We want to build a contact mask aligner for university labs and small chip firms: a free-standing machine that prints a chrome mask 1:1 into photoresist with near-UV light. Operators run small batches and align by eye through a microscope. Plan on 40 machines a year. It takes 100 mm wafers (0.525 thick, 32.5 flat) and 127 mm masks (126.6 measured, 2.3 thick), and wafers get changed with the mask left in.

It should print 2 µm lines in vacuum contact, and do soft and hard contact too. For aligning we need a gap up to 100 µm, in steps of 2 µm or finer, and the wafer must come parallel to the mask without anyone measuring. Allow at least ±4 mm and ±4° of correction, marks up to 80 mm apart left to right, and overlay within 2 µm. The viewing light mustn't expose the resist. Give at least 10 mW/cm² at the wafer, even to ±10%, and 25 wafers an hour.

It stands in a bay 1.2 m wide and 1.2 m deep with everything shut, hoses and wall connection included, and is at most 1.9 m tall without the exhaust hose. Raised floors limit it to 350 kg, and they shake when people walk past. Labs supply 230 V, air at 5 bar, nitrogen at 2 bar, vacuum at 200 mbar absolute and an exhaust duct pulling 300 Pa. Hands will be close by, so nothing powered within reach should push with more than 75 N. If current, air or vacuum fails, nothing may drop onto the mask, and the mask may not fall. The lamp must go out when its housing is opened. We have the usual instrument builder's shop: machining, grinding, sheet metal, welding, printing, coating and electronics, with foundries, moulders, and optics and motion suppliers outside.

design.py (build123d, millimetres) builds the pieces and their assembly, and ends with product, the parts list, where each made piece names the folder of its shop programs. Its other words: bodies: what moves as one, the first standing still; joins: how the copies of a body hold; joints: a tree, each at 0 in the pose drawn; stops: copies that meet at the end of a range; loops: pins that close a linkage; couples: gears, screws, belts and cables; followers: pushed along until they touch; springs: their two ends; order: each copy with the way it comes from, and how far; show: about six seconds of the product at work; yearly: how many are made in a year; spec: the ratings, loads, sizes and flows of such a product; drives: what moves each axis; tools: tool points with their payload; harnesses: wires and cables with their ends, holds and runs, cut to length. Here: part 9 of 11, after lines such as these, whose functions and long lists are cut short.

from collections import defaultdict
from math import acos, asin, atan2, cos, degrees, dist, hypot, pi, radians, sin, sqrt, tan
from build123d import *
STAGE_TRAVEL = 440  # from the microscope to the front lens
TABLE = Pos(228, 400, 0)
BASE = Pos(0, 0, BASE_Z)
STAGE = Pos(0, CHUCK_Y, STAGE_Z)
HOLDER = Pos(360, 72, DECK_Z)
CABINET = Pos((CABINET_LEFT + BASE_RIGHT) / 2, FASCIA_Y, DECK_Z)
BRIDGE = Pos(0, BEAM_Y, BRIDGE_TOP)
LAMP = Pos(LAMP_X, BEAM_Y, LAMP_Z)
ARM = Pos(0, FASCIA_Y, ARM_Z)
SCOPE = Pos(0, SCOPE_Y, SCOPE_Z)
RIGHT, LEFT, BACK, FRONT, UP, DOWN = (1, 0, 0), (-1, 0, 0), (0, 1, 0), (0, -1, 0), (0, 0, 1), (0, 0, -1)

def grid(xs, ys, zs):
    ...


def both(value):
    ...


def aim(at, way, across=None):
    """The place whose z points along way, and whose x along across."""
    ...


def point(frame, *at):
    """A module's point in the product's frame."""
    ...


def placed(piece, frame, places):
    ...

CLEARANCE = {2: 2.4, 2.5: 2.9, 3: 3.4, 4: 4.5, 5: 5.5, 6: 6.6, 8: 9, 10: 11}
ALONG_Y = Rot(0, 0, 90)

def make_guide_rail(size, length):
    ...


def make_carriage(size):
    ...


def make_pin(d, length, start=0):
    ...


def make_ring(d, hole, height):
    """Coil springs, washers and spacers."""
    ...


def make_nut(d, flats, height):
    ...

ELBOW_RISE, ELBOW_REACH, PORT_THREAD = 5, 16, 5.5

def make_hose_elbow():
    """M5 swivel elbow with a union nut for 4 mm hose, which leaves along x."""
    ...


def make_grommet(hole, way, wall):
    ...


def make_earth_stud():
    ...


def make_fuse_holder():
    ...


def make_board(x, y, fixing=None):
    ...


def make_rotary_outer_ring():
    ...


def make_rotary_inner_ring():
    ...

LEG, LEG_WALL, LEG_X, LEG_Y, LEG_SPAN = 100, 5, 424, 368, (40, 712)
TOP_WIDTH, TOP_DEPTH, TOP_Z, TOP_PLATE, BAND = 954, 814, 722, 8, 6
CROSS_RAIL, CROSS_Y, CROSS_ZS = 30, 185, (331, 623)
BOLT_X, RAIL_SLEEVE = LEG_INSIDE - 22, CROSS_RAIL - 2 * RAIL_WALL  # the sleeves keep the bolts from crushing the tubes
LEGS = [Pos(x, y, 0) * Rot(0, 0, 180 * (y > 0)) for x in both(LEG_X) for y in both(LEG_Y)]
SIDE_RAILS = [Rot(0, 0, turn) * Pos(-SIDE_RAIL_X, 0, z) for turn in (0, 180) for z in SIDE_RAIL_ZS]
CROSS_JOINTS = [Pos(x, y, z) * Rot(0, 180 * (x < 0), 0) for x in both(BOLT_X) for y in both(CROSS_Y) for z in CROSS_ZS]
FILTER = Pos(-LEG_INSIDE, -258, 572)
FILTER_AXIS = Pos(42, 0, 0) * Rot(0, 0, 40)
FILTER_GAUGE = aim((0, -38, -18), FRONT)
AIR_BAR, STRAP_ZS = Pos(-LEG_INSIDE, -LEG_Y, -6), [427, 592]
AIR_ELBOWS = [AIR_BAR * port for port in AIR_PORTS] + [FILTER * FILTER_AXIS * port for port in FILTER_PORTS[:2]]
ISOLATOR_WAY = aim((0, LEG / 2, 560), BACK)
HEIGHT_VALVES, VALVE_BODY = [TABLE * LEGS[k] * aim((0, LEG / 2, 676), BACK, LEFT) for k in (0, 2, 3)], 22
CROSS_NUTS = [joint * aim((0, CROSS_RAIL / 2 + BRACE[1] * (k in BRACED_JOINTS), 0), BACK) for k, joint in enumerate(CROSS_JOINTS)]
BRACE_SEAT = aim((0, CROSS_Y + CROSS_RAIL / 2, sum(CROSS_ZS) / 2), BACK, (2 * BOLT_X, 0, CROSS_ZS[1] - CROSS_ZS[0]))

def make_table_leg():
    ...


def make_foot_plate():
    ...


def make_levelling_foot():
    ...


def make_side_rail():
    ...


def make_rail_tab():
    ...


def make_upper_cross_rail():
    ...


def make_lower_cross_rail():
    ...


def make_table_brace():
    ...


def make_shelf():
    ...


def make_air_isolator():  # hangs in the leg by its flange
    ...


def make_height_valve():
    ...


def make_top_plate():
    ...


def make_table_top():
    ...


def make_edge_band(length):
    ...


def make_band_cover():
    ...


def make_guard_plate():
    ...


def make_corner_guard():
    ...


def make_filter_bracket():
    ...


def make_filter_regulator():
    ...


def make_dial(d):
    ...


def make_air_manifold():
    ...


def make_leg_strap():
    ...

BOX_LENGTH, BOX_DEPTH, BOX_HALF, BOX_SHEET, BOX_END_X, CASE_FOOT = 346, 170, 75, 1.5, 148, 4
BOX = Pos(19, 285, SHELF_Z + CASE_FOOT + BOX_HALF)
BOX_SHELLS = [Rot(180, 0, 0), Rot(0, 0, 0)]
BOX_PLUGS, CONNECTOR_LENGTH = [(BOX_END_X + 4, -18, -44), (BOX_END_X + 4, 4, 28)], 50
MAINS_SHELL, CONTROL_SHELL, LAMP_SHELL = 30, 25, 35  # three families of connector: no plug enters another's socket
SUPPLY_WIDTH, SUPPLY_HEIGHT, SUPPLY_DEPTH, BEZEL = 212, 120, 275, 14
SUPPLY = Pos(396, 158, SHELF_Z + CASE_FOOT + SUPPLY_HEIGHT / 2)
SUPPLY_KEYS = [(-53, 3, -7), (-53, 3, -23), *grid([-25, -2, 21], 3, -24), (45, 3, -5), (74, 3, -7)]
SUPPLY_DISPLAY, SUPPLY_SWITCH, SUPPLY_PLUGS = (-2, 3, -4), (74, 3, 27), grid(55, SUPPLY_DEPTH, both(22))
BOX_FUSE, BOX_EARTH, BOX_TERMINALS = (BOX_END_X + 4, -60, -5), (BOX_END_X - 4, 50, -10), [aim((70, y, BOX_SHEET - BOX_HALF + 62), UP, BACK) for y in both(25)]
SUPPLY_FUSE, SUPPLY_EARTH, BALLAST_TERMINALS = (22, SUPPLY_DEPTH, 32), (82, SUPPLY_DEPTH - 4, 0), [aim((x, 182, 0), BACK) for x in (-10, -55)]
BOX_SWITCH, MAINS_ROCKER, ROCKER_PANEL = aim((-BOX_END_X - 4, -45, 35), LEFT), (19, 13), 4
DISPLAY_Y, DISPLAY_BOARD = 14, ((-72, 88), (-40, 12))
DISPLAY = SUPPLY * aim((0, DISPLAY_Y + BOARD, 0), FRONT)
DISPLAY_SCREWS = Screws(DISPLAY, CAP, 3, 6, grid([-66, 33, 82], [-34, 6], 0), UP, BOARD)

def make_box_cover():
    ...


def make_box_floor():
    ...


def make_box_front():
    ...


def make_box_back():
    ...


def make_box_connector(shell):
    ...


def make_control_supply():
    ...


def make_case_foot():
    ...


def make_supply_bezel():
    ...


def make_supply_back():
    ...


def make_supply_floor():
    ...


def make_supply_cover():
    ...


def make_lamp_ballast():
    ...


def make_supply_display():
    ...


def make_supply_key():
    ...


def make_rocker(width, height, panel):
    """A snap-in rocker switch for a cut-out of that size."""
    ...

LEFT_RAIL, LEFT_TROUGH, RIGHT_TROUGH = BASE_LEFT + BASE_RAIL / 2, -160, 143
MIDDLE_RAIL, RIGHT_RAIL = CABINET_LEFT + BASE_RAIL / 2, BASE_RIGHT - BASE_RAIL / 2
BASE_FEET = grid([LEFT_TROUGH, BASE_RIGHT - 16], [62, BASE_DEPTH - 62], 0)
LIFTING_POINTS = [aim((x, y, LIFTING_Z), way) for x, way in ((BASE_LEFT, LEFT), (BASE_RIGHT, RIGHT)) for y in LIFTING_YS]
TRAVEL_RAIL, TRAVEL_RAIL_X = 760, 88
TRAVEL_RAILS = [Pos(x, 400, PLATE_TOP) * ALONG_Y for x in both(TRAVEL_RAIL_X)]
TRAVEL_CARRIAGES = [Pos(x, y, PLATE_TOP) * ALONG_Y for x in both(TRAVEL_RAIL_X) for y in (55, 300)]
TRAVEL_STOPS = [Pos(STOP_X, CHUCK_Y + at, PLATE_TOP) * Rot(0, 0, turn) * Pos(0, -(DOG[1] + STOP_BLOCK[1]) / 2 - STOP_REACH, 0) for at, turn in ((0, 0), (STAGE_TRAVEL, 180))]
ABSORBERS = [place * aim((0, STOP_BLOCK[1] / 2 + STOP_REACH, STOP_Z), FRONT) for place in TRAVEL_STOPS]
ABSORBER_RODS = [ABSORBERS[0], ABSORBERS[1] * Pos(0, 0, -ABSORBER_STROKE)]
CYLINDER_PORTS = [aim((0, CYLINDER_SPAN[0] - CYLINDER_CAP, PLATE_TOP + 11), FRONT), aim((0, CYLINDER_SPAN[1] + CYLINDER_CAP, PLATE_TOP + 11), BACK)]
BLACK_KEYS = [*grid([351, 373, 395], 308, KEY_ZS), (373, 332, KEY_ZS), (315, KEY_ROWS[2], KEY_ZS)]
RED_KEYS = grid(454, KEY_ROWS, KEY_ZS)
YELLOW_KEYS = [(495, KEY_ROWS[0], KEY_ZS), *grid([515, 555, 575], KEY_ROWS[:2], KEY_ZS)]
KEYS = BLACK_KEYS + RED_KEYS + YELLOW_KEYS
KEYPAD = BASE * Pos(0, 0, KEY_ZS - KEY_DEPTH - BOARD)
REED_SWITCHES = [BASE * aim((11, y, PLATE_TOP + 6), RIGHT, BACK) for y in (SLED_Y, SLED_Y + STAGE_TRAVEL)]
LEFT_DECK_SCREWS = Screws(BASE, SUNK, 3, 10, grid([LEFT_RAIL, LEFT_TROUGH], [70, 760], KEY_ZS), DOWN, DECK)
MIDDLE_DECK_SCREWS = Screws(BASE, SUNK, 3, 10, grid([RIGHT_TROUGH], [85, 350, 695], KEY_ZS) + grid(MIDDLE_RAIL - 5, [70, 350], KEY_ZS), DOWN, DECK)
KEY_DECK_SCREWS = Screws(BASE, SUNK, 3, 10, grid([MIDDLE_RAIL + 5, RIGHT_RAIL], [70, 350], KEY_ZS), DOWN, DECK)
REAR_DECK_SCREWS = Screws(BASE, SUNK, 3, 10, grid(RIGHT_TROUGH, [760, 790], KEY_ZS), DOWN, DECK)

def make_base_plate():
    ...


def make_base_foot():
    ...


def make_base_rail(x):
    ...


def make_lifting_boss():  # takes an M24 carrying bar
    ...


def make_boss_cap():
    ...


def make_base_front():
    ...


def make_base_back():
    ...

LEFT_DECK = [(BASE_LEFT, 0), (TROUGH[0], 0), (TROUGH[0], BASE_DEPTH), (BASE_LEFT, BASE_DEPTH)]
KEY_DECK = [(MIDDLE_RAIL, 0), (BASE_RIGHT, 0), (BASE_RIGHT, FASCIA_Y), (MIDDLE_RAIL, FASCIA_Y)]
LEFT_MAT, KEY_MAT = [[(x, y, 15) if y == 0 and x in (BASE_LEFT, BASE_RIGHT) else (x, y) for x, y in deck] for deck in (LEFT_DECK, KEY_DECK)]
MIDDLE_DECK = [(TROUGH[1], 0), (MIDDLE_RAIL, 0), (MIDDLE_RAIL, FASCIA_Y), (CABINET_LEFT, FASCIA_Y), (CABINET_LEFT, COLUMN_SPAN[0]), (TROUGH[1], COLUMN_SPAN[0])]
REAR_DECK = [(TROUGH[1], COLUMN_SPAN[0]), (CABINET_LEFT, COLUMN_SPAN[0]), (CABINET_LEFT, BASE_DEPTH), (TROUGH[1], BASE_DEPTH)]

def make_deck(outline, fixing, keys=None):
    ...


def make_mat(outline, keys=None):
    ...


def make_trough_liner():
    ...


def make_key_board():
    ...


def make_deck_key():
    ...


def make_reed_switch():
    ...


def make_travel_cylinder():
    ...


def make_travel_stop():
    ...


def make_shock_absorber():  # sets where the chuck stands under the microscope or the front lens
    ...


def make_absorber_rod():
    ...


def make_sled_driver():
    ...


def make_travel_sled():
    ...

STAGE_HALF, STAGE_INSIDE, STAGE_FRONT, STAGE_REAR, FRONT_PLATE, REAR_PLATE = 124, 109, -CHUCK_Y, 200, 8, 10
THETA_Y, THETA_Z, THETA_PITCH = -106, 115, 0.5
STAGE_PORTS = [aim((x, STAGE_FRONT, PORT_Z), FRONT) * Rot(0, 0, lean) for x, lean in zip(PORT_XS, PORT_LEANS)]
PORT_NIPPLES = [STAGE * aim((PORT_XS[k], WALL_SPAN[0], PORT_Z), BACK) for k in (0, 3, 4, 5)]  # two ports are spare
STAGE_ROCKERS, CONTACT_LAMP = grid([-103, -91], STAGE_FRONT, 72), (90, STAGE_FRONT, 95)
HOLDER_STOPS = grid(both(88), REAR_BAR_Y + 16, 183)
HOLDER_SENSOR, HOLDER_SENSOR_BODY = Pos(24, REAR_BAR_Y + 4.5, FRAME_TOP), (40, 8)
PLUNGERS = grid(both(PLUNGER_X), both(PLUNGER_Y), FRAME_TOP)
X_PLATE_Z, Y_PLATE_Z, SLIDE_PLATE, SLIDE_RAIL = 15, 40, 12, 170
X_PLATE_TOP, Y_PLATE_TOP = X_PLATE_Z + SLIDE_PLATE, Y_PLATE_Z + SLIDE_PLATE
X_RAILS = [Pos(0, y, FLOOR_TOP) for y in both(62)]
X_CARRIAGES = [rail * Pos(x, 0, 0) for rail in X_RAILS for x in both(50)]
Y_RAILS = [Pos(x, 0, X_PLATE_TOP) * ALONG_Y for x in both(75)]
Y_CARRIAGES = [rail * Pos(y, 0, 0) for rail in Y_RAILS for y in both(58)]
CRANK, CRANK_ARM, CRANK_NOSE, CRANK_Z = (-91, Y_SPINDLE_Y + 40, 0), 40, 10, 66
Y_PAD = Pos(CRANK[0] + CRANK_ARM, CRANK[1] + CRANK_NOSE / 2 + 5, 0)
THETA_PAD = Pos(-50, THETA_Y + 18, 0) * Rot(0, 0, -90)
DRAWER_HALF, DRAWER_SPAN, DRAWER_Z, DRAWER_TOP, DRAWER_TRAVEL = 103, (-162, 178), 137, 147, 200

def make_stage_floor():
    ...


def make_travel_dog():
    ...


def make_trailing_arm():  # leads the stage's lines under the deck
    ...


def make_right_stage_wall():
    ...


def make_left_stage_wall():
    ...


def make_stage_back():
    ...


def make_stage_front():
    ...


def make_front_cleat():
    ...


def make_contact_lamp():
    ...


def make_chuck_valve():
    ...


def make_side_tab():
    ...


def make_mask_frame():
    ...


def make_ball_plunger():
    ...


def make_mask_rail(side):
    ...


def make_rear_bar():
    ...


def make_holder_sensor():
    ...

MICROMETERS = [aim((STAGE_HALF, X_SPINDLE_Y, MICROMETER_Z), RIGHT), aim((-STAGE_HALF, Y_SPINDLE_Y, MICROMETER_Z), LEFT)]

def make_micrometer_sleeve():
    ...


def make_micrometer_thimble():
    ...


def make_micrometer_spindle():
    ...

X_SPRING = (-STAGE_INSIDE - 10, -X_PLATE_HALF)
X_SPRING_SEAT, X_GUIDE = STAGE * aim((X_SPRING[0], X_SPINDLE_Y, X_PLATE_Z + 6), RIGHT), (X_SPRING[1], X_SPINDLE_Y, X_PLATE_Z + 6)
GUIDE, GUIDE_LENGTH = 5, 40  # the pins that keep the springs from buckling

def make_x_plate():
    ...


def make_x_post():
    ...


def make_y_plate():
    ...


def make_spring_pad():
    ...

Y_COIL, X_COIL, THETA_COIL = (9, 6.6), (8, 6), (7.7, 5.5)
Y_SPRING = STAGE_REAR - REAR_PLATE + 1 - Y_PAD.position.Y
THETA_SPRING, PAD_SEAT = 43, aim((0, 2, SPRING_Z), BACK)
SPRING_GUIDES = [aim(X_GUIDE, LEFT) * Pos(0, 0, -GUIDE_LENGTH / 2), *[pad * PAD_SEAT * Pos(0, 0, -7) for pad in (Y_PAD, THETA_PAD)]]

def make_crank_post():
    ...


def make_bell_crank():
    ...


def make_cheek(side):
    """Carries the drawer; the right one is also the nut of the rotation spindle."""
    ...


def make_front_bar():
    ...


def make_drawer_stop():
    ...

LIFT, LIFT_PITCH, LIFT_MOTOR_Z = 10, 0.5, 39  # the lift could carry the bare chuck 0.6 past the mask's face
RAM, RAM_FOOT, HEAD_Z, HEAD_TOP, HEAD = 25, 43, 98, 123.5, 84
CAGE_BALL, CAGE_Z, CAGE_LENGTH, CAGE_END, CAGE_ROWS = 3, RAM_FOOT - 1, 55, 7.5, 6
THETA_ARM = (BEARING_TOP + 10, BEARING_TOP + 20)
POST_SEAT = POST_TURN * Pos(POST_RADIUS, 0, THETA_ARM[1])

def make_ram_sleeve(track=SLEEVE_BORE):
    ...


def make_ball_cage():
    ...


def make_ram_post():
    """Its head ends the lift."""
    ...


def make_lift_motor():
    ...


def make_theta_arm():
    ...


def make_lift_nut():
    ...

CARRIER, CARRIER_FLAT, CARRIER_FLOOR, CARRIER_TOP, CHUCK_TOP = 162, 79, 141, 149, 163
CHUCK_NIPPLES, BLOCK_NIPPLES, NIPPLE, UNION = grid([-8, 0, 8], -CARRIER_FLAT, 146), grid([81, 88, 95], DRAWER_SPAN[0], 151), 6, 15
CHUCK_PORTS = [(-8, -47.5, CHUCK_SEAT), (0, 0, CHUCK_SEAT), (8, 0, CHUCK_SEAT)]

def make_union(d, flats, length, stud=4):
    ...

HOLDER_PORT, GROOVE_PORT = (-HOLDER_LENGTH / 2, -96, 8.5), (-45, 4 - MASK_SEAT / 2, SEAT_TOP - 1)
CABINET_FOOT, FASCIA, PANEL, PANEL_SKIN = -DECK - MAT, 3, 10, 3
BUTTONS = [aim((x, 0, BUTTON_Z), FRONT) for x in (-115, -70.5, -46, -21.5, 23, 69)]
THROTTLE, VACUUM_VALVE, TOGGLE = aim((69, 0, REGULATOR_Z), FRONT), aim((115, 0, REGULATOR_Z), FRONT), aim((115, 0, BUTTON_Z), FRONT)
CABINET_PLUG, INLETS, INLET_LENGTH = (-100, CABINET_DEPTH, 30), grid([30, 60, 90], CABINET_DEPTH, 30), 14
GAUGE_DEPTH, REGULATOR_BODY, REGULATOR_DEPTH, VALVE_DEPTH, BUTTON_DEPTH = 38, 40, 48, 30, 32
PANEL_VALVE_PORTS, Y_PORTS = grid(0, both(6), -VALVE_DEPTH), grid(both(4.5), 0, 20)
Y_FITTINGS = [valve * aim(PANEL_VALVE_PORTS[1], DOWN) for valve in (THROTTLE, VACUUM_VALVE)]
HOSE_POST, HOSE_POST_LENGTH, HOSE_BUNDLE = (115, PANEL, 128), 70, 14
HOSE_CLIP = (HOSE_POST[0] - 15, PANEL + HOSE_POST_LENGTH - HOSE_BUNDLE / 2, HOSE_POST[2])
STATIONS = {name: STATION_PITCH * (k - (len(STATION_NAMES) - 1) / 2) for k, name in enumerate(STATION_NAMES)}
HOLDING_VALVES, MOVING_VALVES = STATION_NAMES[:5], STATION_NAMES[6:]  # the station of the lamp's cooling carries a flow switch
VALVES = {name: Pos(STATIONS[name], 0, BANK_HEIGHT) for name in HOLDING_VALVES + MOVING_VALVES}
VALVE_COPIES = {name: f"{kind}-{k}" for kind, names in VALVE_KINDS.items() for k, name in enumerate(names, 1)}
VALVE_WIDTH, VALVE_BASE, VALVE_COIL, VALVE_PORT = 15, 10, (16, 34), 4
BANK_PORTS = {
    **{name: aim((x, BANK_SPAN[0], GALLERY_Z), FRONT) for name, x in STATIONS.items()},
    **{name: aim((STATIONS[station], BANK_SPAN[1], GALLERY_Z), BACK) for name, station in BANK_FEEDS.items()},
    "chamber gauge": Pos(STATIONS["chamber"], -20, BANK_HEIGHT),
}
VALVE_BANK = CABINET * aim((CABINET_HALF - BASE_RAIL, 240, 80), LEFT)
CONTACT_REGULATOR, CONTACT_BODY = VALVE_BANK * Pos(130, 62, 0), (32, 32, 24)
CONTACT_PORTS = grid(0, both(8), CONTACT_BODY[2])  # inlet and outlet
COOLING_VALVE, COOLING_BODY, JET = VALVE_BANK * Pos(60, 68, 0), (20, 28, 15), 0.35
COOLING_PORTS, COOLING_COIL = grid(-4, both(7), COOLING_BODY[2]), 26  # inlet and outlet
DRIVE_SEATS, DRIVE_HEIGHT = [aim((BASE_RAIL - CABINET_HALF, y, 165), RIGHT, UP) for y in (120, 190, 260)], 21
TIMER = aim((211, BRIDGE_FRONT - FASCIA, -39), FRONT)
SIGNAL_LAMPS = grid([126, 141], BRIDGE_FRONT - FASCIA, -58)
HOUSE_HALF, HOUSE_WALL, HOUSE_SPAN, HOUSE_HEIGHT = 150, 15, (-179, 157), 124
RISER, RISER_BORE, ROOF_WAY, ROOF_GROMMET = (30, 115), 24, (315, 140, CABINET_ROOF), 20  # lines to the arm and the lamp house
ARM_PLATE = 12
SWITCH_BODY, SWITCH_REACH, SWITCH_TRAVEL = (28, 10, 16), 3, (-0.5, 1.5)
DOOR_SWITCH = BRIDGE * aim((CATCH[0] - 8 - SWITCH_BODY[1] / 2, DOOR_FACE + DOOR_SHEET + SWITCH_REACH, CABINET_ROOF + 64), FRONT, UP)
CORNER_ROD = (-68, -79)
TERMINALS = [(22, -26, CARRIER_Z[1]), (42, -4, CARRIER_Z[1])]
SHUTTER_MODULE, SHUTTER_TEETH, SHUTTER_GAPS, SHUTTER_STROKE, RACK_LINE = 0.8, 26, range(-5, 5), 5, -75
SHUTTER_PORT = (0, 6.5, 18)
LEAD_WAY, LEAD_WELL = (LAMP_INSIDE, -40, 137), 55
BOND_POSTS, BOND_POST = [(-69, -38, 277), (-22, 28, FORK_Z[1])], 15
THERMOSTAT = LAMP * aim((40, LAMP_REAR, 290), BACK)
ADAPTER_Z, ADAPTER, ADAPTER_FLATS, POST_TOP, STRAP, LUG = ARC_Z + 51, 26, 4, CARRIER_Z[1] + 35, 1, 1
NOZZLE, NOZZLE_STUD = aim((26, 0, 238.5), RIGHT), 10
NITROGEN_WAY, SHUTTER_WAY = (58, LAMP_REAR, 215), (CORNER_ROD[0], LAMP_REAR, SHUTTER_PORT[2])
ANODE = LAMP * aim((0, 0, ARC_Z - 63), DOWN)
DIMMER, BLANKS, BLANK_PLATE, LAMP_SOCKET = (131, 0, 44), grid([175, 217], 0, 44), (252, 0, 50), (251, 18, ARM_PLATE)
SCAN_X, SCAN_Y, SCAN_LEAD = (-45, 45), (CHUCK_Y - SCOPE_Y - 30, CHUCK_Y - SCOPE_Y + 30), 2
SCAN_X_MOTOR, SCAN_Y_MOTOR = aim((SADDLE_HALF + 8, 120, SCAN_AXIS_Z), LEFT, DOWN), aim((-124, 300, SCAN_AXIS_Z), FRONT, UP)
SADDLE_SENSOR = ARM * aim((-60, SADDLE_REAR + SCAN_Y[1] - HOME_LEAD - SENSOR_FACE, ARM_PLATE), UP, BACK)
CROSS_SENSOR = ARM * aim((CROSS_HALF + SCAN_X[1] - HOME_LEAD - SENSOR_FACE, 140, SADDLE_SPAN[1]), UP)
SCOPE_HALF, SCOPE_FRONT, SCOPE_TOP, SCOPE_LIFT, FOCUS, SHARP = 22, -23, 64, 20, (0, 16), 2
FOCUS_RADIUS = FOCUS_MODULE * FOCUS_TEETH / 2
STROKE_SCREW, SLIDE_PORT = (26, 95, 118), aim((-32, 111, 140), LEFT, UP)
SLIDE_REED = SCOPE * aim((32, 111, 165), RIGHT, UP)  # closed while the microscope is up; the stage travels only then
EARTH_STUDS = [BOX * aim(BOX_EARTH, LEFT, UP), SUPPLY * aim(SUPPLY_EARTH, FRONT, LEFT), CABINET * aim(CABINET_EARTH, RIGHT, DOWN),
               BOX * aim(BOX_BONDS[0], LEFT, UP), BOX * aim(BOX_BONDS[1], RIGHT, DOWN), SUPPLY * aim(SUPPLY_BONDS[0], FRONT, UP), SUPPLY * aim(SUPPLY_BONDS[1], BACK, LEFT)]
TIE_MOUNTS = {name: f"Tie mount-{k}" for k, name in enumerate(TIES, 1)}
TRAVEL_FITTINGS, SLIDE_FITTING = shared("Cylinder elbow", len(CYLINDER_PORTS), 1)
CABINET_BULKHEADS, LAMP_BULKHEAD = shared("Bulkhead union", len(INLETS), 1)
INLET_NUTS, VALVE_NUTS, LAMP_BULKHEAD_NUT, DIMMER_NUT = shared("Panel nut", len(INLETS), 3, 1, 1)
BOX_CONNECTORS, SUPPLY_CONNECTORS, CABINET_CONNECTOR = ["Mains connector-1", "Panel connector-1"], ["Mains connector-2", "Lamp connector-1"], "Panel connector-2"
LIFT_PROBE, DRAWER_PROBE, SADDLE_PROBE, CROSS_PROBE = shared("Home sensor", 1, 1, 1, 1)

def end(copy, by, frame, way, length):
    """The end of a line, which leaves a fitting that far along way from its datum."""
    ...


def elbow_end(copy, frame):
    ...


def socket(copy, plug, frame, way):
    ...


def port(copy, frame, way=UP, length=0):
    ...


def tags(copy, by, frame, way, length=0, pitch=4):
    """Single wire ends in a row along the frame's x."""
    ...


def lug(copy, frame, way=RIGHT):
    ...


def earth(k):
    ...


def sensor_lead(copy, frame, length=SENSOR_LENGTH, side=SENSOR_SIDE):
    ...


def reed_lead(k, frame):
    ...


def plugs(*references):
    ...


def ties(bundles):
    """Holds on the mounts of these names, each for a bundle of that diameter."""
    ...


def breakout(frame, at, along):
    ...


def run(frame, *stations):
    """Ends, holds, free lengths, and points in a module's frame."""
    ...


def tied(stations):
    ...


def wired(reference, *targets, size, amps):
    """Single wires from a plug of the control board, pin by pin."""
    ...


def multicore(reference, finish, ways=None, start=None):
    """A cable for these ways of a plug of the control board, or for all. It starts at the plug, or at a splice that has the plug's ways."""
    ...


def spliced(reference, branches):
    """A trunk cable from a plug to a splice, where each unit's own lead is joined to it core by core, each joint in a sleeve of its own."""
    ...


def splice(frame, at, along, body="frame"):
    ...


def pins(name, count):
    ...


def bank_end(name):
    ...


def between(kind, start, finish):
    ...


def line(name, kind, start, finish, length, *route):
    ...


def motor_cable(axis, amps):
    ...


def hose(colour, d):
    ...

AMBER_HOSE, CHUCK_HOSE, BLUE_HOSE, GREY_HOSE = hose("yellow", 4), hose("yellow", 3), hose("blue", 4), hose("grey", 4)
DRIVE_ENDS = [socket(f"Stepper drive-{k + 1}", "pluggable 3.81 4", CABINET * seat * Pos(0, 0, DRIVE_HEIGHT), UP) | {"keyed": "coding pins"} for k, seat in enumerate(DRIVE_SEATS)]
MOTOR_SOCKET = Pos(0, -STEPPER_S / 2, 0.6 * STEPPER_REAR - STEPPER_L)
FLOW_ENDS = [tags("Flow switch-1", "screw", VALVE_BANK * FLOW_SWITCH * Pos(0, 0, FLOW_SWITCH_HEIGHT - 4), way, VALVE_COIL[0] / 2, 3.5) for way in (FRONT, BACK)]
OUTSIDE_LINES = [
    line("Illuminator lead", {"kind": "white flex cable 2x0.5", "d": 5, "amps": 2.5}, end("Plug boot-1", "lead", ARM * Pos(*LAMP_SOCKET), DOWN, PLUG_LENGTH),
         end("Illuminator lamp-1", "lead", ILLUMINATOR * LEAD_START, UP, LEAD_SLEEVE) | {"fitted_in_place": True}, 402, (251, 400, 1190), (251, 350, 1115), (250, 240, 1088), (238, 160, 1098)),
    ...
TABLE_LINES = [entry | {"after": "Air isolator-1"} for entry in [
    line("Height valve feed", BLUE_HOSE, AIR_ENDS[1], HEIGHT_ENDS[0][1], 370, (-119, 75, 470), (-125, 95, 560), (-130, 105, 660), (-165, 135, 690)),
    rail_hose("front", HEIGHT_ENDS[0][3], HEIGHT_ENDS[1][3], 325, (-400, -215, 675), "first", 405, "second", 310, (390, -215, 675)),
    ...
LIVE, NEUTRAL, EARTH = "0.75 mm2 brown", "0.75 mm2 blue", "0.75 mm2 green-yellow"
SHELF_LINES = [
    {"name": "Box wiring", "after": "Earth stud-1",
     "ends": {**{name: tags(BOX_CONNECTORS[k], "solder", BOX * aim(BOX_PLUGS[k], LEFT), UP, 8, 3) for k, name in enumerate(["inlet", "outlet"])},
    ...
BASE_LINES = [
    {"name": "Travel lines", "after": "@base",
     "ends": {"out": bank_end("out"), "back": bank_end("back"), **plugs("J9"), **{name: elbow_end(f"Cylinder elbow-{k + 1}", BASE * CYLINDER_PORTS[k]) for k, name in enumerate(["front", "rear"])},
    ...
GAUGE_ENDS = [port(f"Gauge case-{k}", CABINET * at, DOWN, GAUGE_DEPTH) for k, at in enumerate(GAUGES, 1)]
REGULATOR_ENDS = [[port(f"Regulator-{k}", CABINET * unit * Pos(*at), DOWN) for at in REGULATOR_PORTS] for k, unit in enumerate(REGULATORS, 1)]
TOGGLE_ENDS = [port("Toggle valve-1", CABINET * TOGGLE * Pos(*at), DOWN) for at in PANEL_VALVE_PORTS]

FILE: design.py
PURGE_ENDS, BLEED_ENDS = [[port(f"Y fitting-{k}", CABINET * fitting * Pos(*at)) for at in Y_PORTS] for k, fitting in enumerate(Y_FITTINGS, 1)]
INLET_ENDS = [port(f"Bulkhead union-{k}", CABINET * Pos(*at), FRONT, 16) for k, at in enumerate(INLETS, 1)]
CONTACT_ENDS = [port("Contact regulator-1", CONTACT_REGULATOR * Pos(*at)) for at in CONTACT_PORTS]
COOLING_ENDS = [port("Cooling valve-1", COOLING_VALVE * Pos(*at)) for at in COOLING_PORTS]
PANEL_HOSES = {  # each with its end on the panel and its end in the cabinet
    "air in": (TOGGLE_ENDS[0], INLET_ENDS[0]), "nitrogen in": (REGULATOR_ENDS[2][0], INLET_ENDS[1]),
    **{name: (REGULATOR_ENDS[k][1], bank_end(name)) for k, name in enumerate(["air", "brake air"])},
    "nitrogen": (REGULATOR_ENDS[2][1], COOLING_ENDS[0]), "purge nitrogen": (PURGE_ENDS[1], CONTACT_ENDS[0]),
    **{name: (start, bank_end(name)) for name, start in (("chamber gauge", BLEED_ENDS[0]), ("vacuum gauge", GAUGE_ENDS[4]))},
}
POST_HOLD, BANK_HOLD = {"by": "Hose clip-1", "at": point(CABINET, *HOSE_CLIP), "along": UP}, ties({"cabinet right": HOSE_BUNDLE})["cabinet right"]


def branch(hold, hold_name, finish, name, *ahead, slack=5):
    """A hose from a hold over points ahead of it, and square into its port."""
    way = [hold["at"], *[list(Vector(hold["at"]) + step) for step in ahead], list(Vector(finish["at"]) + Vector(finish["out"]) * 25), finish["at"]]
    return [hold_name, 5 * round(sum(map(dist, way, way[1:])) / 5) + slack, *way[1:-1], name]


CABINET_LINES = [
    {"name": "Cabinet supply", "after": "@base",
     "ends": {**plugs("J1"), "inlet": tags(CABINET_CONNECTOR, "solder", CABINET * Pos(*CABINET_PLUG), FRONT, 8, 3), "stud": earth(3)},
     "holds": {"fork": breakout(CABINET, (-95, 370, 20), BACK)},
     "runs": [run(CABINET, "inlet", 45, "fork", 170, (-70, 310, -5), "J1"), run(CABINET, "fork", 115, (-115, 345, 15), (-140, 370, 30), "stud")],
     "wires": [*wired("J1", *pins("inlet", 4), size="0.75 mm2", amps=5), ["PE", "inlet.5", "stud.1", EARTH]]},
    *[{"name": f"Drive lead {k}", "after": "@base",
       "ends": {**plugs(f"J{k + 1}"), "drive": socket(f"Stepper drive-{k}", "pluggable 3.81 5", CABINET * seat * Pos(-24, 0, DRIVE_HEIGHT) * ALONG_Y, UP)},
       "runs": [run(CABINET * seat, f"J{k + 1}", 85, (-48, 0, 58), "drive")], "wires": wired(f"J{k + 1}", *pins("drive", 5), size="AWG22", amps=1)} for k, seat in enumerate(DRIVE_SEATS, 1)],
    {"name": "Valve wiring", "after": "@base",
     "ends": {**plugs("J5", "J12", "J14"), "cooling": FLOW_ENDS[1], "splice": splice(VALVE_BANK, (45, 50, 50), BACK),
              "nitrogen": tags("Cooling valve-1", "lead", COOLING_VALVE * Pos(COOLING_COIL, 0, 0), UP, COOLING_BODY[2], 3),
              **{name: tags(VALVE_COPIES[name], "lead", VALVE_BANK * seat * Pos(0, 0, VALVE_COIL[1] - 5), BACK, VALVE_COIL[0] / 2, 3) for name, seat in VALVES.items()}},
     "holds": {"fork": breakout(VALVE_BANK, (0, 52, 38), DOWN), **ties({"bank 1": 5.6, "bank 2": 5.6, "cabinet middle": 10})},
     "runs": [*[[name, length, hold] for name, length, hold in zip(STATIONS, (76, 58, 42, 60, 50, 50, 60, 42, 58, 76), ["bank 1"] * 3 + ["fork"] * 4 + ["bank 2"] * 3)],
              ["bank 1", 48, "fork"], ["bank 2", 48, "fork"], ["fork", 55, "splice"], ["splice", 65, "nitrogen"], tied(["fork", 170, "cabinet middle"]),
              tied(["cabinet middle", 160, "J5"]), tied(["cabinet middle", 155, "J14"]), ["cabinet middle", 155, "J12"]],
     "wires": [["+24V", "J5.9", "splice.1", "AWG22 red", 0.12], ["+24V", "splice.1", "brake.1", "AWG22 red", 0.06], ["BRAKE_COIL", "J5.10", "brake.2", "AWG22 white", 0.06],
               ["+24V", "splice.1", "nitrogen.1", "AWG22 red", 0.06], ["GND", "nitrogen.2", "cooling.2", "AWG22 blue", 0.06],
               *wired("J14", *[pin for name in MOVING_VALVES for pin in pins(name, 2)], size="AWG22", amps=0.1)],  # these lie behind the 4 A fuse
     "cables": [multicore("J12", "cooling"), *[multicore("J5", name, (2 * k + 1, 2 * k + 2)) for k, name in enumerate(HOLDING_VALVES[:-1])]]},
    {"name": "Button wiring", "after": "@base",
     "ends": {**plugs("J7"), "splice": splice(CABINET, (76, PANEL + 9, 13), LEFT, "gauge panel"),
              **{f"button {k}": tags(f"Button body-{k}", "solder", CABINET * at, DOWN, BUTTON_DEPTH, 3) for k, at in enumerate(BUTTONS, 1)}},
     "holds": ties({"cabinet front": 6.1, "panel right": 6.1, "panel middle": 9, "panel left": 6.5}),
     "runs": [run(CABINET, "J7", 230, (-60, 140, -20), (-25, 70, -55), "cabinet front", 200, (100, 75, -35), (135, 50, 8), "panel right", 34.5, "splice", 31.5, "panel middle", 66, "panel left"),
              *[run(CABINET, hold, length, (at.position.X + 20, 58, 28), f"button {k}")
                for k, (at, hold, length) in enumerate(zip(BUTTONS, ["panel left"] * 2 + ["panel middle"] * 2 + ["splice"] * 2, (135, 105, 135, 115, 125, 115)), 1)]],
     "cables": spliced("J7", {f"button {k}": (1, 2, 2 * k + 1, 2 * k + 2) for k in range(1, 7)})},
    {"name": "Panel hoses", "after": "@base",
     "ends": {f"{name} {side}": at for name, pair in PANEL_HOSES.items() for side, at in zip("ab", pair)}, "holds": {"post": POST_HOLD, "floor": BANK_HOLD},
     "runs": [run(CABINET, "post", 312, (60, 72, 40), (65, 90, -40), "floor"),
              *[branch(POST_HOLD, "post", a, f"{name} a", (-8, 6, 28), (-36, 22, 30), slack=15) for name, (a, _) in PANEL_HOSES.items()],
              *[branch(BANK_HOLD, "floor", b, f"{name} b", (4, 35, 8), slack=20 if b in INLET_ENDS else 5) for name, (_, b) in PANEL_HOSES.items()]],
     "cables": [between(BLUE_HOSE, f"{name} a", f"{name} b") for name in PANEL_HOSES]},
    *[entry | {"after": "@base"} for entry in [
        line("Main air hose", BLUE_HOSE, TOGGLE_ENDS[1], REGULATOR_ENDS[0][0], 120, *run(CABINET, (90, 56, 58), "regulator 3", 70, "regulator 2", 135, (-100, 72, 80)))
        | {"holds": ties({"regulator 2": 4, "regulator 3": 4})},
        *[line(f"Gauge hose {k + 1}", BLUE_HOSE, REGULATOR_ENDS[k][2], GAUGE_ENDS[gauge], 105) for k, gauge in enumerate((0, 1, 3))],
        line("Brake feed hose", BLUE_HOSE, REGULATOR_ENDS[0][3], REGULATOR_ENDS[1][0], 95),
        line("Purge feed hose", BLUE_HOSE, REGULATOR_ENDS[2][3], port("Needle valve-1", CABINET * THROTTLE * Pos(*PANEL_VALVE_PORTS[0]), DOWN), 100),
        line("Purge gauge hose", BLUE_HOSE, PURGE_ENDS[0], GAUGE_ENDS[2], 160),
        line("Hard contact hose", BLUE_HOSE, CONTACT_ENDS[1], bank_end("purge nitrogen"), 290, *run(VALVE_BANK, (115, 85, 55), (40, 115, 35), (-20, 100, 10))),
        line("Cooling jet hose", BLUE_HOSE, COOLING_ENDS[1], bank_end("nitrogen"), 150, *run(VALVE_BANK, (48, 88, 42), (20, 100, 22))),
        line("Chamber gauge hose", BLUE_HOSE, BLEED_ENDS[1], GAUGE_ENDS[5], 125, point(CABINET, 130, 86, 135)),
        line("Vacuum hose", BLUE_HOSE, INLET_ENDS[2], bank_end("vacuum"), 285, *run(CABINET, (100, 320, -10), (135, 215, -15)))]],
]

ARM_LINES = [
    {"name": "Timer wiring", "after": "@bridge",
     "ends": {**plugs("J10"), "timer": tags("Timer-1", "ferrule", BRIDGE * TIMER * aim((-33.9, 0, -66), LEFT), UP, pitch=5),
              **{f"lamp {k}": tags(f"Signal lamp-{k}", "lead", BRIDGE * Pos(*at), BACK, 12, 2) for k, at in enumerate(SIGNAL_LAMPS, 1)}},
     "holds": ties({"bridge rib": 4}),
     "runs": [tied(run(BRIDGE, "timer", 135, (155, -125, -60), (190, -112, -82), "bridge rib", 230, (305, -113, -86), (345, -110, -150), "J10")),
              run(BRIDGE, "lamp 1", 180, (130, -145, -62), (165, -113, -80), "bridge rib"), run(BRIDGE, "lamp 2", 165, (143, -145, -62), (170, -113, -80), "bridge rib")],
     "cables": [multicore("J10", name, ways) for name, ways in (("timer", (1, 2, 3, 4)), ("lamp 1", (1, 5)))],
     "wires": [["+24V", "timer.1", "lamp 2.1", "AWG26 red", 0.1], ["GND", "J10.6", "lamp 2.2", "AWG26 blue", 0.1]]},
    {"name": "Arm lines", "after": TIE_MOUNTS["tongue"],
     "ends": {"saddle drive": DRIVE_ENDS[1], "cross drive": DRIVE_ENDS[2], "valve": bank_end("microscope"), **plugs("J11", "J15"), "slide": elbow_end(SLIDE_FITTING, SCOPE * SLIDE_PORT) | {"after": "@microscope"},
              "saddle": socket("Scan motor-1", "JST PH 6", ARM * SCAN_Y_MOTOR * MOTOR_SOCKET, FRONT), "cross": socket("Scan motor-2", "JST PH 6", ARM * SCAN_X_MOTOR * MOTOR_SOCKET, FRONT),
              "saddle home": sensor_lead(SADDLE_PROBE, SADDLE_SENSOR), "cross home": sensor_lead(CROSS_PROBE, CROSS_SENSOR), "raised": reed_lead(3, SLIDE_REED) | {"after": "@microscope"},
              "splice": splice(ARM, (90, 300, ARM_PLATE + 10), RIGHT), "socket": tags("Illuminator plug-1", "solder", ARM * Pos(*LAMP_SOCKET), UP, 10), "dimmer": tags("Dimmer-1", "solder", ARM * Pos(*DIMMER) * aim((12, 10, 0), RIGHT, UP), UP, pitch=3)},
     "holds": {"fork": breakout(BRIDGE, (*RISER, HOUSE_HEIGHT + 20), UP), **ties({"cabinet top": 12, "bridge rear": 12, "arm rear": 11, "arm side 1": 7, "arm side 2": 7, "drop block": 6, "tongue": 6})},
     "runs": [["valve", 305, (550, 672, 1065), "cabinet top"], ["fork", 165, (0, 712, 1365), "saddle"],
              tied(["cabinet top", 215, (280, 698, 1130), "bridge rear", 310, (60, 705, 1135), (30, 705, 1175), "fork"]),
              ["saddle drive", 265, (420, 630, 1070), "cabinet top"], ["cross drive", 225, (420, 675, 1080), "cabinet top"], ["J11", 305, (400, 630, 1000), (420, 680, 1100), "cabinet top"],
              ["J15", 310, (400, 615, 1000), (420, 675, 1100), "cabinet top"],
              ["fork", 75, (50, 701, 1347), "splice", 35.5, "arm rear", 205, (200, 640, 1355), "cross"], run(ARM, "fork", 145, (5, 318, 42), (-50, 305, 22), "saddle home"),
              run(ARM, "arm rear", 225, (175, 275, 40), (135, 215, 55), (133, 165, 45), "cross home"),
              run(ARM, "arm rear", 170, (230, 295, 19), "arm side 1", 162, "arm side 2", 95, (254, 45, 42), "socket"), run(ARM, "arm side 2", 195, (248, 45, 32), (215, 22, 48), (175, 16, 47), "dimmer"),
              ["arm rear", 490, (225, 640, 1335), (238, 530, 1340), (190, 440, 1360), (95, 425, 1376), "drop block", 140, (57, 390, 1318), (50, 350, 1307), "tongue", 135, (-45, 285, 1303), (-45, 250, 1285), "slide"],
              ["tongue", 165, (-16, 304, 1300), (10, 292, 1300), (46, 284, 1302), (42, 246, 1300), "raised"]],
     "cables": [*spliced("J11", {"dimmer": (1, 2, 3), "saddle home": (4, 3, 5), "cross home": (4, 3, 6), "raised": (7, 3)}),
                between({"kind": "white 2x0.5 flex cable", "d": 5, "cores": [["BULB", "1", "1", "blue", 2.5], ["+6V", "2", "2", "brown", 2.5]]}, "J15", "socket"),
                between(motor_cable("saddle", 1.7), "saddle drive", "saddle"), between(motor_cable("cross", 1.7), "cross drive", "cross"), between(hose("clear", 4), "valve", "slide")]},
]

IGNITER_ENDS = [end("Igniter-1", "lead", LAMP * Pos(*LEAD_WAY) * Pos(LEAD_WELL, y, 0), LEFT, 0) for y in (-4, 5)]

LAMP_HOUSE_ENDS = {
    "bulkhead": port(LAMP_BULKHEAD, LAMP * Pos(*NITROGEN_WAY), BACK, INLET_LENGTH), "cylinder": port("Shutter cylinder-1", LAMP * Pos(*CORNER_ROD, 0) * Pos(*SHUTTER_PORT), BACK),
    "thermostat": tags("Thermostat-1", "lead", THERMOSTAT, UP, 11), "igniter": tags("Igniter-1", "lead", LAMP * Pos(138, 40, 102), DOWN, pitch=2),
}
INTERLOCKS = ["igniter", "thermostat", "door", "flow"]


def lamp_lead(name, net, wire, start, finish, *route, **cover):
    return {"name": name, "ends": {"a": start, "b": finish}, "runs": [{"via": run(LAMP, "a", *route, "b"), **cover}], "wires": [[net, "a.1", "b.1", wire, 6]]}


LAMP_LINES = [{"after": "@lamp house"} | entry for entry in [
    lamp_lead("Cathode link", "cathode", "1.5 mm2 white silicone", end("Lamp adapter-1", "bullet", LAMP, UP, ADAPTER_Z + ADAPTER), lug("Post strap-1", LAMP * Pos(*TERMINALS[0][:2], POST_TOP + STRAP), FRONT),
              105, (0, -12, 314), (4, -38, 313), (12, -64, 304), cover="white sleeve"),
    lamp_lead("Cathode lead", "cathode", "4 mm2 white silicone", lug("Post strap-1", LAMP * Pos(*TERMINALS[1][:2], POST_TOP + STRAP) * Rot(0, 0, -55)), IGNITER_ENDS[0],
              285, (68, -48, 268), (68, -66, 200), (58, -70, 152), (52, -54, 137), (68, -44, 137), cover="white sleeve"),
    lamp_lead("Anode lead", "anode", "2.5 mm2 black PTFE", lug("Lamp cap-2", ANODE * Rot(0, 0, 35)), IGNITER_ENDS[1], 135, (45, -31, 130), (68, -35, 137)),
    {"name": "Carrier bond", "ends": {name: lug(f"Bond post-{k}", LAMP * Pos(x, y, z + BOND_POST) * Rot(0, 0, 35), way) | {"by": "ring M3"} for k, name, way, (x, y, z) in zip((1, 2), ("bracket", "carrier"), (RIGHT, LEFT), BOND_POSTS)},
     "runs": [["bracket", 66, "carrier"]], "wires": [["PE", "bracket.1", "carrier.1", "0.75 mm2 green-yellow PTFE"]]},
    line("Lamp nitrogen hose", hose("black", 6), port("Nitrogen nozzle-1", LAMP * NOZZLE, UP, UNION), port(LAMP_BULKHEAD, LAMP * Pos(*NITROGEN_WAY), FRONT, 16), 106, point(LAMP, 66, 25, 232))
    | {"after": LAMP_BULKHEAD_NUT},
    {"name": "Lamp house lines", "after": TIE_MOUNTS["roof rear"],
     "ends": {"cooling": bank_end("cooling"), "valve": bank_end("shutter"), "flow": FLOW_ENDS[0], "door": tags("Door switch-1", "solder", DOOR_SWITCH, DOWN, SWITCH_BODY[2], 6),
              **{name: at | {"after": "@lamp house"} for name, at in LAMP_HOUSE_ENDS.items()}},
     "holds": {"fork": breakout(BRIDGE * Pos(*ROOF_WAY), (0, 0, 12), UP), **ties({"cabinet wall": 6.6, "under roof": 6.6, "roof front": 3.6, "roof middle": 3.6, "roof rear": 3.6}),
               "lamp back": ties({"lamp back": 5.6})["lamp back"] | {"after": "@lamp house"}},
     "runs": [["cooling", 68, "cabinet wall"], ["valve", 76, "cabinet wall"], ["flow", 112, "cabinet wall"],
              tied(["cabinet wall", 235, (560, 700, 1120), "under roof", 160, (370, 730, 1132), (328, 730, 1122), (315, 730, 1150), "fork"]),
              ["fork", 245, (304, 705, 1203), (302, 670, 1203), "cylinder"], tied(["fork", 185, "lamp back"]), run(LAMP, "lamp back", 150, (28, 125, 180), (55, 140, 208), "bulkhead"),
              *[{"via": stations, "cover": "brown sleeve"} for stations in (
                  run(LAMP, "lamp back", 185, (34, 120, 250), "thermostat"), run(LAMP, "lamp back", 210, (40, 110, 100), (125, 70, 72), "igniter"),
                  ["door", 150, (552, 455, 1195), "roof front", 165, "roof middle", 131, "roof rear", 135, (345, 700, 1190), (328, 726, 1204), "fork"])]],
     "wires": [[f"interlock {k}", f"{a}.2", f"{b}.1", "AWG22 white silicone", 0.1] for k, (a, b) in enumerate(zip(INTERLOCKS, INTERLOCKS[1:] + INTERLOCKS[:1]), 1)],
     "cables": [between(hose("black", 4), "cooling", "bulkhead"), between(hose("black", 3), "valve", "cylinder")]},
]]
HARNESSES = OUTSIDE_LINES + TABLE_LINES + SHELF_LINES + BASE_LINES + CABINET_LINES + ARM_LINES + LAMP_LINES

# Chamber vacuum, wafer vacuum and nitrogen through the chuck, the mask's vacuum, and the lamp's nitrogen; suction is given as bar under the room's pressure.
FLOWS = [
    *[{"of": gas, "bar": bar, "in": point(STAGE * Pos(0, 1 - NIPPLE, 0), *start), "out": point(STAGE, x, y, CHUCK_TOP - 1), "bore": 1}
      for gas, bar, start, (x, y, _) in zip(("air", "air", "nitrogen"), (0.8, 0.8, 0.07), CHUCK_NIPPLES, CHUCK_PORTS)],
    {"of": "air", "bar": 0.8, "in": point(HOLDER * Pos(PORT_THREAD, 0, 0), *HOLDER_PORT), "out": point(HOLDER * Pos(0, 0, -0.5), *GROOVE_PORT), "bore": 1},
    {"of": "nitrogen", "bar": 2, "in": point(VALVE_BANK * BANK_PORTS["nitrogen"]), "out": point(VALVE_BANK * BANK_PORTS["cooling"]), "bore": 2},
]

SHOW = [
    {"move": {"drawer": DRAWER_TRAVEL}, "seconds": 0.5},
    {"move": {"drawer": 0}, "seconds": 0.5},
    {"move": {"lift": LIFT, "focus block": -SCOPE_LIFT, "focus knob": degrees(SHARP / FOCUS_RADIUS)}, "seconds": 0.5},
    {"move": {"cross slide": SCAN_X[0], "saddle": SCAN_Y[1], "x micrometer": 720}, "seconds": 0.6},
    {"move": {"cross slide": SCAN_X[1], "saddle": SCAN_Y[0], "y micrometer": 720, "theta knob": 1440}, "seconds": 0.8},
    {"move": {"cross slide": 0, "saddle": 0, "x fine drive": 720, "y fine drive": 720}, "seconds": 0.5},
    {"move": {"focus block": 0}, "seconds": 0.2},
    {"move": {"stage": STAGE_TRAVEL}, "seconds": 0.8},
    {"move": {"shutter rack": SHUTTER_STROKE}, "seconds": 0.2},
    {"light": True, "seconds": 0.4},
    {"move": {"shutter rack": 0}, "seconds": 0.2},
    {"move": {"stage": 0}, "seconds": 0.8},
]

if __name__ == "__main__":
    assembly = Compound(children=[
        *placed(make_table_leg(), TABLE, LEGS),  # Table leg
        *placed(make_foot_plate(), TABLE, LEGS),  # Foot plate
        *placed(make_levelling_foot(), TABLE, LEGS),  # Levelling foot
        *placed(make_side_rail(), TABLE, SIDE_RAILS),  # Side rail
        *placed(make_rail_tab(), TABLE, CROSS_JOINTS),  # Rail tab
        *placed(make_upper_cross_rail(), TABLE, grid(0, both(CROSS_Y), CROSS_ZS[1])),  # Upper cross rail
        *placed(make_lower_cross_rail(), TABLE, grid(0, both(CROSS_Y), CROSS_ZS[0])),  # Lower cross rail
        TABLE * BRACE_SEAT * make_table_brace(),  # Table brace-1
        *placed(make_nut(8, 13, 6.8), TABLE, CROSS_NUTS),  # Nut M8
        *placed(make_ring(14, CLEARANCE[8], RAIL_SLEEVE), TABLE, [joint * aim((0, -RAIL_SLEEVE / 2, 0), BACK) for joint in CROSS_JOINTS]),  # Rail sleeve
        TABLE * make_shelf(),  # Shelf-1
        *placed(make_air_isolator(), TABLE, LEGS),  # Air isolator
        *placed(make_grommet(12, 6, LEG_WALL), TABLE, [leg * ISOLATOR_WAY for leg in LEGS]),  # Leg grommet
        *placed(make_height_valve(), Pos(), HEIGHT_VALVES),  # Height valve
        TABLE * make_top_plate(),  # Top plate-1
        TABLE * make_table_top(),  # Table top-1
        *placed(make_edge_band(TOP_WIDTH + 2 * BAND), TABLE, [Rot(0, 0, a) * Pos(0, -TOP_DEPTH / 2, 0) for a in (0, 180)]),  # Front edge band
        *placed(make_edge_band(TOP_DEPTH), TABLE, [Rot(0, 0, a) * Pos(0, -TOP_WIDTH / 2, 0) for a in (-90, 90)]),  # Side edge band
        *placed(make_band_cover(), TABLE, grid([-30, -17], -TOP_DEPTH / 2 - BAND, 0)),  # Band cover
        *placed(make_guard_plate(), TABLE, LEGS),  # Guard plate
        *placed(make_corner_guard(), TABLE, LEGS),  # Corner guard
        TABLE * FILTER * make_filter_bracket(),  # Filter bracket-1
        TABLE * FILTER * FILTER_AXIS * make_filter_regulator(),  # Filter regulator-1
        TABLE * FILTER * FILTER_AXIS * FILTER_GAUGE * make_dial(28),  # Filter dial-1
        TABLE * AIR_BAR * make_air_manifold(),  # Air manifold-1
        *placed(make_hose_elbow(), TABLE, AIR_ELBOWS),  # Hose elbow
        *placed(make_leg_strap(), TABLE * AIR_BAR, grid(0, 0, STRAP_ZS)),  # Leg strap
        BOX * BOX_SHELLS[0] * make_box_floor(),  # Box floor-1
        BOX * make_box_cover(),  # Box cover-1
        BOX * make_box_front(),  # Box front-1
        BOX * make_box_back(),  # Box back-1
        BOX * aim(BOX_PLUGS[0], RIGHT) * make_box_connector(MAINS_SHELL),  # Mains connector
        BOX * aim(BOX_PLUGS[1], RIGHT) * make_box_connector(CONTROL_SHELL),  # Panel connector
        BOX * make_control_supply(),  # Control supply-1
        BOX * aim(BOX_FUSE, RIGHT) * make_fuse_holder(),  # Mains fuse-1
        BOX * BOX_SWITCH * make_rocker(*MAINS_ROCKER, ROCKER_PANEL),  # Mains switch
        *placed(make_earth_stud(), Pos(), EARTH_STUDS),  # Earth stud
        *placed(make_case_foot(), BOX, grid(both(130), both(65), -BOX_HALF)),  # Case foot
        *placed(make_case_foot(), SUPPLY, grid(both(82), [55, 240], -SUPPLY_HEIGHT / 2)),  # Case foot
        SUPPLY * make_supply_bezel(),  # Supply bezel-1
        SUPPLY * make_supply_back(),  # Supply back-1
        SUPPLY * aim(SUPPLY_PLUGS[0], BACK) * make_box_connector(MAINS_SHELL),  # Mains connector
        SUPPLY * aim(SUPPLY_PLUGS[1], BACK) * make_box_connector(LAMP_SHELL),  # Lamp connector-1
        SUPPLY * make_supply_floor(),  # Supply floor-1
        SUPPLY * make_supply_cover(),  # Supply cover-1
        SUPPLY * make_lamp_ballast(),  # Lamp ballast-1
        SUPPLY * aim(SUPPLY_FUSE, BACK) * make_fuse_holder(),  # Mains fuse-2
        DISPLAY * make_board(*DISPLAY_BOARD, DISPLAY_SCREWS),  # Display board-1
        *placed(make_supply_key(), SUPPLY, [aim(at, FRONT) for at in SUPPLY_KEYS]),  # Supply key
        SUPPLY * aim(SUPPLY_DISPLAY, FRONT) * make_supply_display(),  # Supply display-1
        SUPPLY * aim(SUPPLY_SWITCH, FRONT) * make_rocker(*MAINS_ROCKER, ROCKER_PANEL),  # Mains switch
        BASE * make_base_plate(),  # Base plate-1
        *placed(make_base_foot(), BASE, BASE_FEET),  # Base foot
        BASE * make_base_rail(LEFT_RAIL),  # Left base rail-1
        BASE * make_base_rail(LEFT_TROUGH),  # Left trough rail-1
        BASE * make_base_rail(RIGHT_TROUGH),  # Right trough rail-1
        BASE * make_base_rail(MIDDLE_RAIL),  # Middle base rail-1
        BASE * make_base_rail(RIGHT_RAIL),  # Right base rail-1
        *placed(make_lifting_boss(), BASE, LIFTING_POINTS),  # Lifting boss
        *placed(make_boss_cap(), BASE, LIFTING_POINTS),  # Boss cap
        BASE * make_base_front(),  # Base front-1
        BASE * make_base_back(),  # Base back-1
        BASE * make_deck(LEFT_DECK, LEFT_DECK_SCREWS),  # Left deck-1
        BASE * make_deck(MIDDLE_DECK, MIDDLE_DECK_SCREWS),  # Middle deck-1
        BASE * make_deck(REAR_DECK, REAR_DECK_SCREWS),  # Rear deck-1
        BASE * make_deck(KEY_DECK, KEY_DECK_SCREWS, KEYS),  # Key deck-1
        BASE * make_mat(LEFT_MAT),  # Left mat-1
        BASE * make_mat(MIDDLE_DECK),  # Middle mat-1
        BASE * make_mat(KEY_MAT, KEYS),  # Key mat-1
        BASE * make_trough_liner(),  # Trough liner-1
        *placed(make_deck_key(), BASE, BLACK_KEYS),  # Black key
        *placed(make_deck_key(), BASE, RED_KEYS),  # Red key
        *placed(make_deck_key(), BASE, YELLOW_KEYS),  # Yellow key
        KEYPAD * make_key_board(),  # Key board-1
        *placed(make_guide_rail(15, TRAVEL_RAIL), BASE, TRAVEL_RAILS),  # Travel rail
        *placed(make_carriage(15), BASE, TRAVEL_CARRIAGES),  # Travel carriage
        BASE * make_travel_cylinder(),  # Travel cylinder-1
        *placed(make_hose_elbow(), BASE, CYLINDER_PORTS),  # Cylinder elbow
        *placed(make_reed_switch(), Pos(), REED_SWITCHES),  # Reed switch
        BASE * make_travel_sled(),  # Travel sled-1
        *placed(make_travel_stop(), BASE, TRAVEL_STOPS),  # Travel stop
        *placed(make_shock_absorber(), BASE, ABSORBERS),  # Shock absorber
        *placed(make_absorber_rod(), BASE, ABSORBER_RODS),  # Absorber rod
        BASE * make_sled_driver(),  # Sled driver-1
        STAGE * make_travel_dog(),  # Travel dog-1
        STAGE * make_stage_floor(),  # Stage floor-1
        STAGE * make_trailing_arm(),  # Trailing arm-1
        STAGE * make_right_stage_wall(),  # Right stage wall-1
        STAGE * make_left_stage_wall(),  # Left stage wall-1
        STAGE * make_stage_back(),  # Stage back-1
        STAGE * make_stage_front(),  # Stage front-1
        *placed(make_hose_elbow(), STAGE, STAGE_PORTS),  # Hose elbow
        *placed(make_union(5, 7, NIPPLE), Pos(), PORT_NIPPLES),  # Port nipple
        *placed(make_rocker(8, 11, FRONT_PLATE), STAGE, [aim(at, FRONT) for at in STAGE_ROCKERS]),  # Stage rocker
        STAGE * make_front_cleat(),  # Front cleat-1
        STAGE * make_contact_lamp(),  # Contact lamp-1
        STAGE * make_chuck_valve(),  # Chuck valve-1
        STAGE * make_side_tab(),  # Side tab-1
        STAGE * make_mask_frame(),  # Mask frame-1
        STAGE * make_mask_rail(-1),  # Left mask rail-1
        STAGE * make_mask_rail(1),  # Right mask rail-1
        STAGE * make_rear_bar(),  # Rear bar-1
        *placed(make_pin(4, 36), STAGE, [aim(at, FRONT) for at in HOLDER_STOPS]),  # Hinge pin
        STAGE * HOLDER_SENSOR * make_holder_sensor(),  # Holder sensor-1
        *placed(make_ball_plunger(), STAGE, PLUNGERS),  # Ball plunger
        *placed(make_guide_rail(12, SLIDE_RAIL), STAGE, X_RAILS),  # Stage rail
        *placed(make_carriage(12), STAGE, X_CARRIAGES),  # Stage carriage
        *placed(make_guide_rail(12, SLIDE_RAIL), STAGE, Y_RAILS),  # Stage rail
        *placed(make_carriage(12), STAGE, Y_CARRIAGES),  # Stage carriage
        *placed(make_micrometer_sleeve(), STAGE, MICROMETERS),  # Micrometer sleeve
        *placed(make_micrometer_thimble(), STAGE, MICROMETERS),  # Micrometer thimble
        *placed(make_micrometer_spindle(), STAGE, MICROMETERS),  # Micrometer spindle
        STAGE * make_x_plate(),  # X plate-1
        X_SPRING_SEAT * make_ring(*X_COIL, X_SPRING[1] - X_SPRING[0]),  # X spring-1
        STAGE * make_x_post(),  # X post-1
        STAGE * make_y_plate(),  # Y plate-1
        *placed(make_spring_pad(), STAGE, [Y_PAD, THETA_PAD]),  # Spring pad
        STAGE * Y_PAD * PAD_SEAT * make_ring(*Y_COIL, Y_SPRING),  # Y spring-1
        STAGE * THETA_PAD * PAD_SEAT * make_ring(*THETA_COIL, THETA_SPRING),  # Theta spring-1
        *placed(make_pin(GUIDE, GUIDE_LENGTH), STAGE, SPRING_GUIDES),  # Spring guide
        STAGE * Pos(*CRANK) * make_crank_post(),  # Crank post-1
        STAGE * Pos(*CRANK) * make_bell_crank(),  # Bell crank-1
        STAGE * make_cheek(-1),  # Left cheek-1
        STAGE * make_cheek(1),  # Right cheek-1
        STAGE * make_front_bar(),  # Front bar-1
        STAGE * make_drawer_stop(),  # Drawer stop-1
        STAGE * Pos(0, 0, Y_PLATE_TOP) * make_rotary_outer_ring(),  # Bearing outer ring-1
        STAGE * Pos(0, 0, Y_PLATE_TOP) * make_rotary_inner_ring(),  # Bearing inner ring-1
        STAGE * make_ram_sleeve(),  # Ram sleeve-1
        STAGE * Pos(0, 0, CAGE_Z) * make_ball_cage(),  # Ball cage-1
        STAGE * POST_SEAT * make_ram_post(),  # Ram post-1
        STAGE * Pos(0, 0, LIFT_MOTOR_Z) * make_lift_motor(),  # Lift motor-1
        STAGE * Pos(0, 0, LIFT_MOTOR_Z) * make_pin(8, 56, -20),  # Lift screw-1
        STAGE * Pos(0, 0, RAM_FOOT) * make_lift_nut(),  # Lift nut-1
        STAGE * make_theta_arm(),  # Theta arm-1
        STAGE * Pos(0, THETA_Y, THETA_ARM[0]) * make_pin(10, 45),  # Theta pin-1
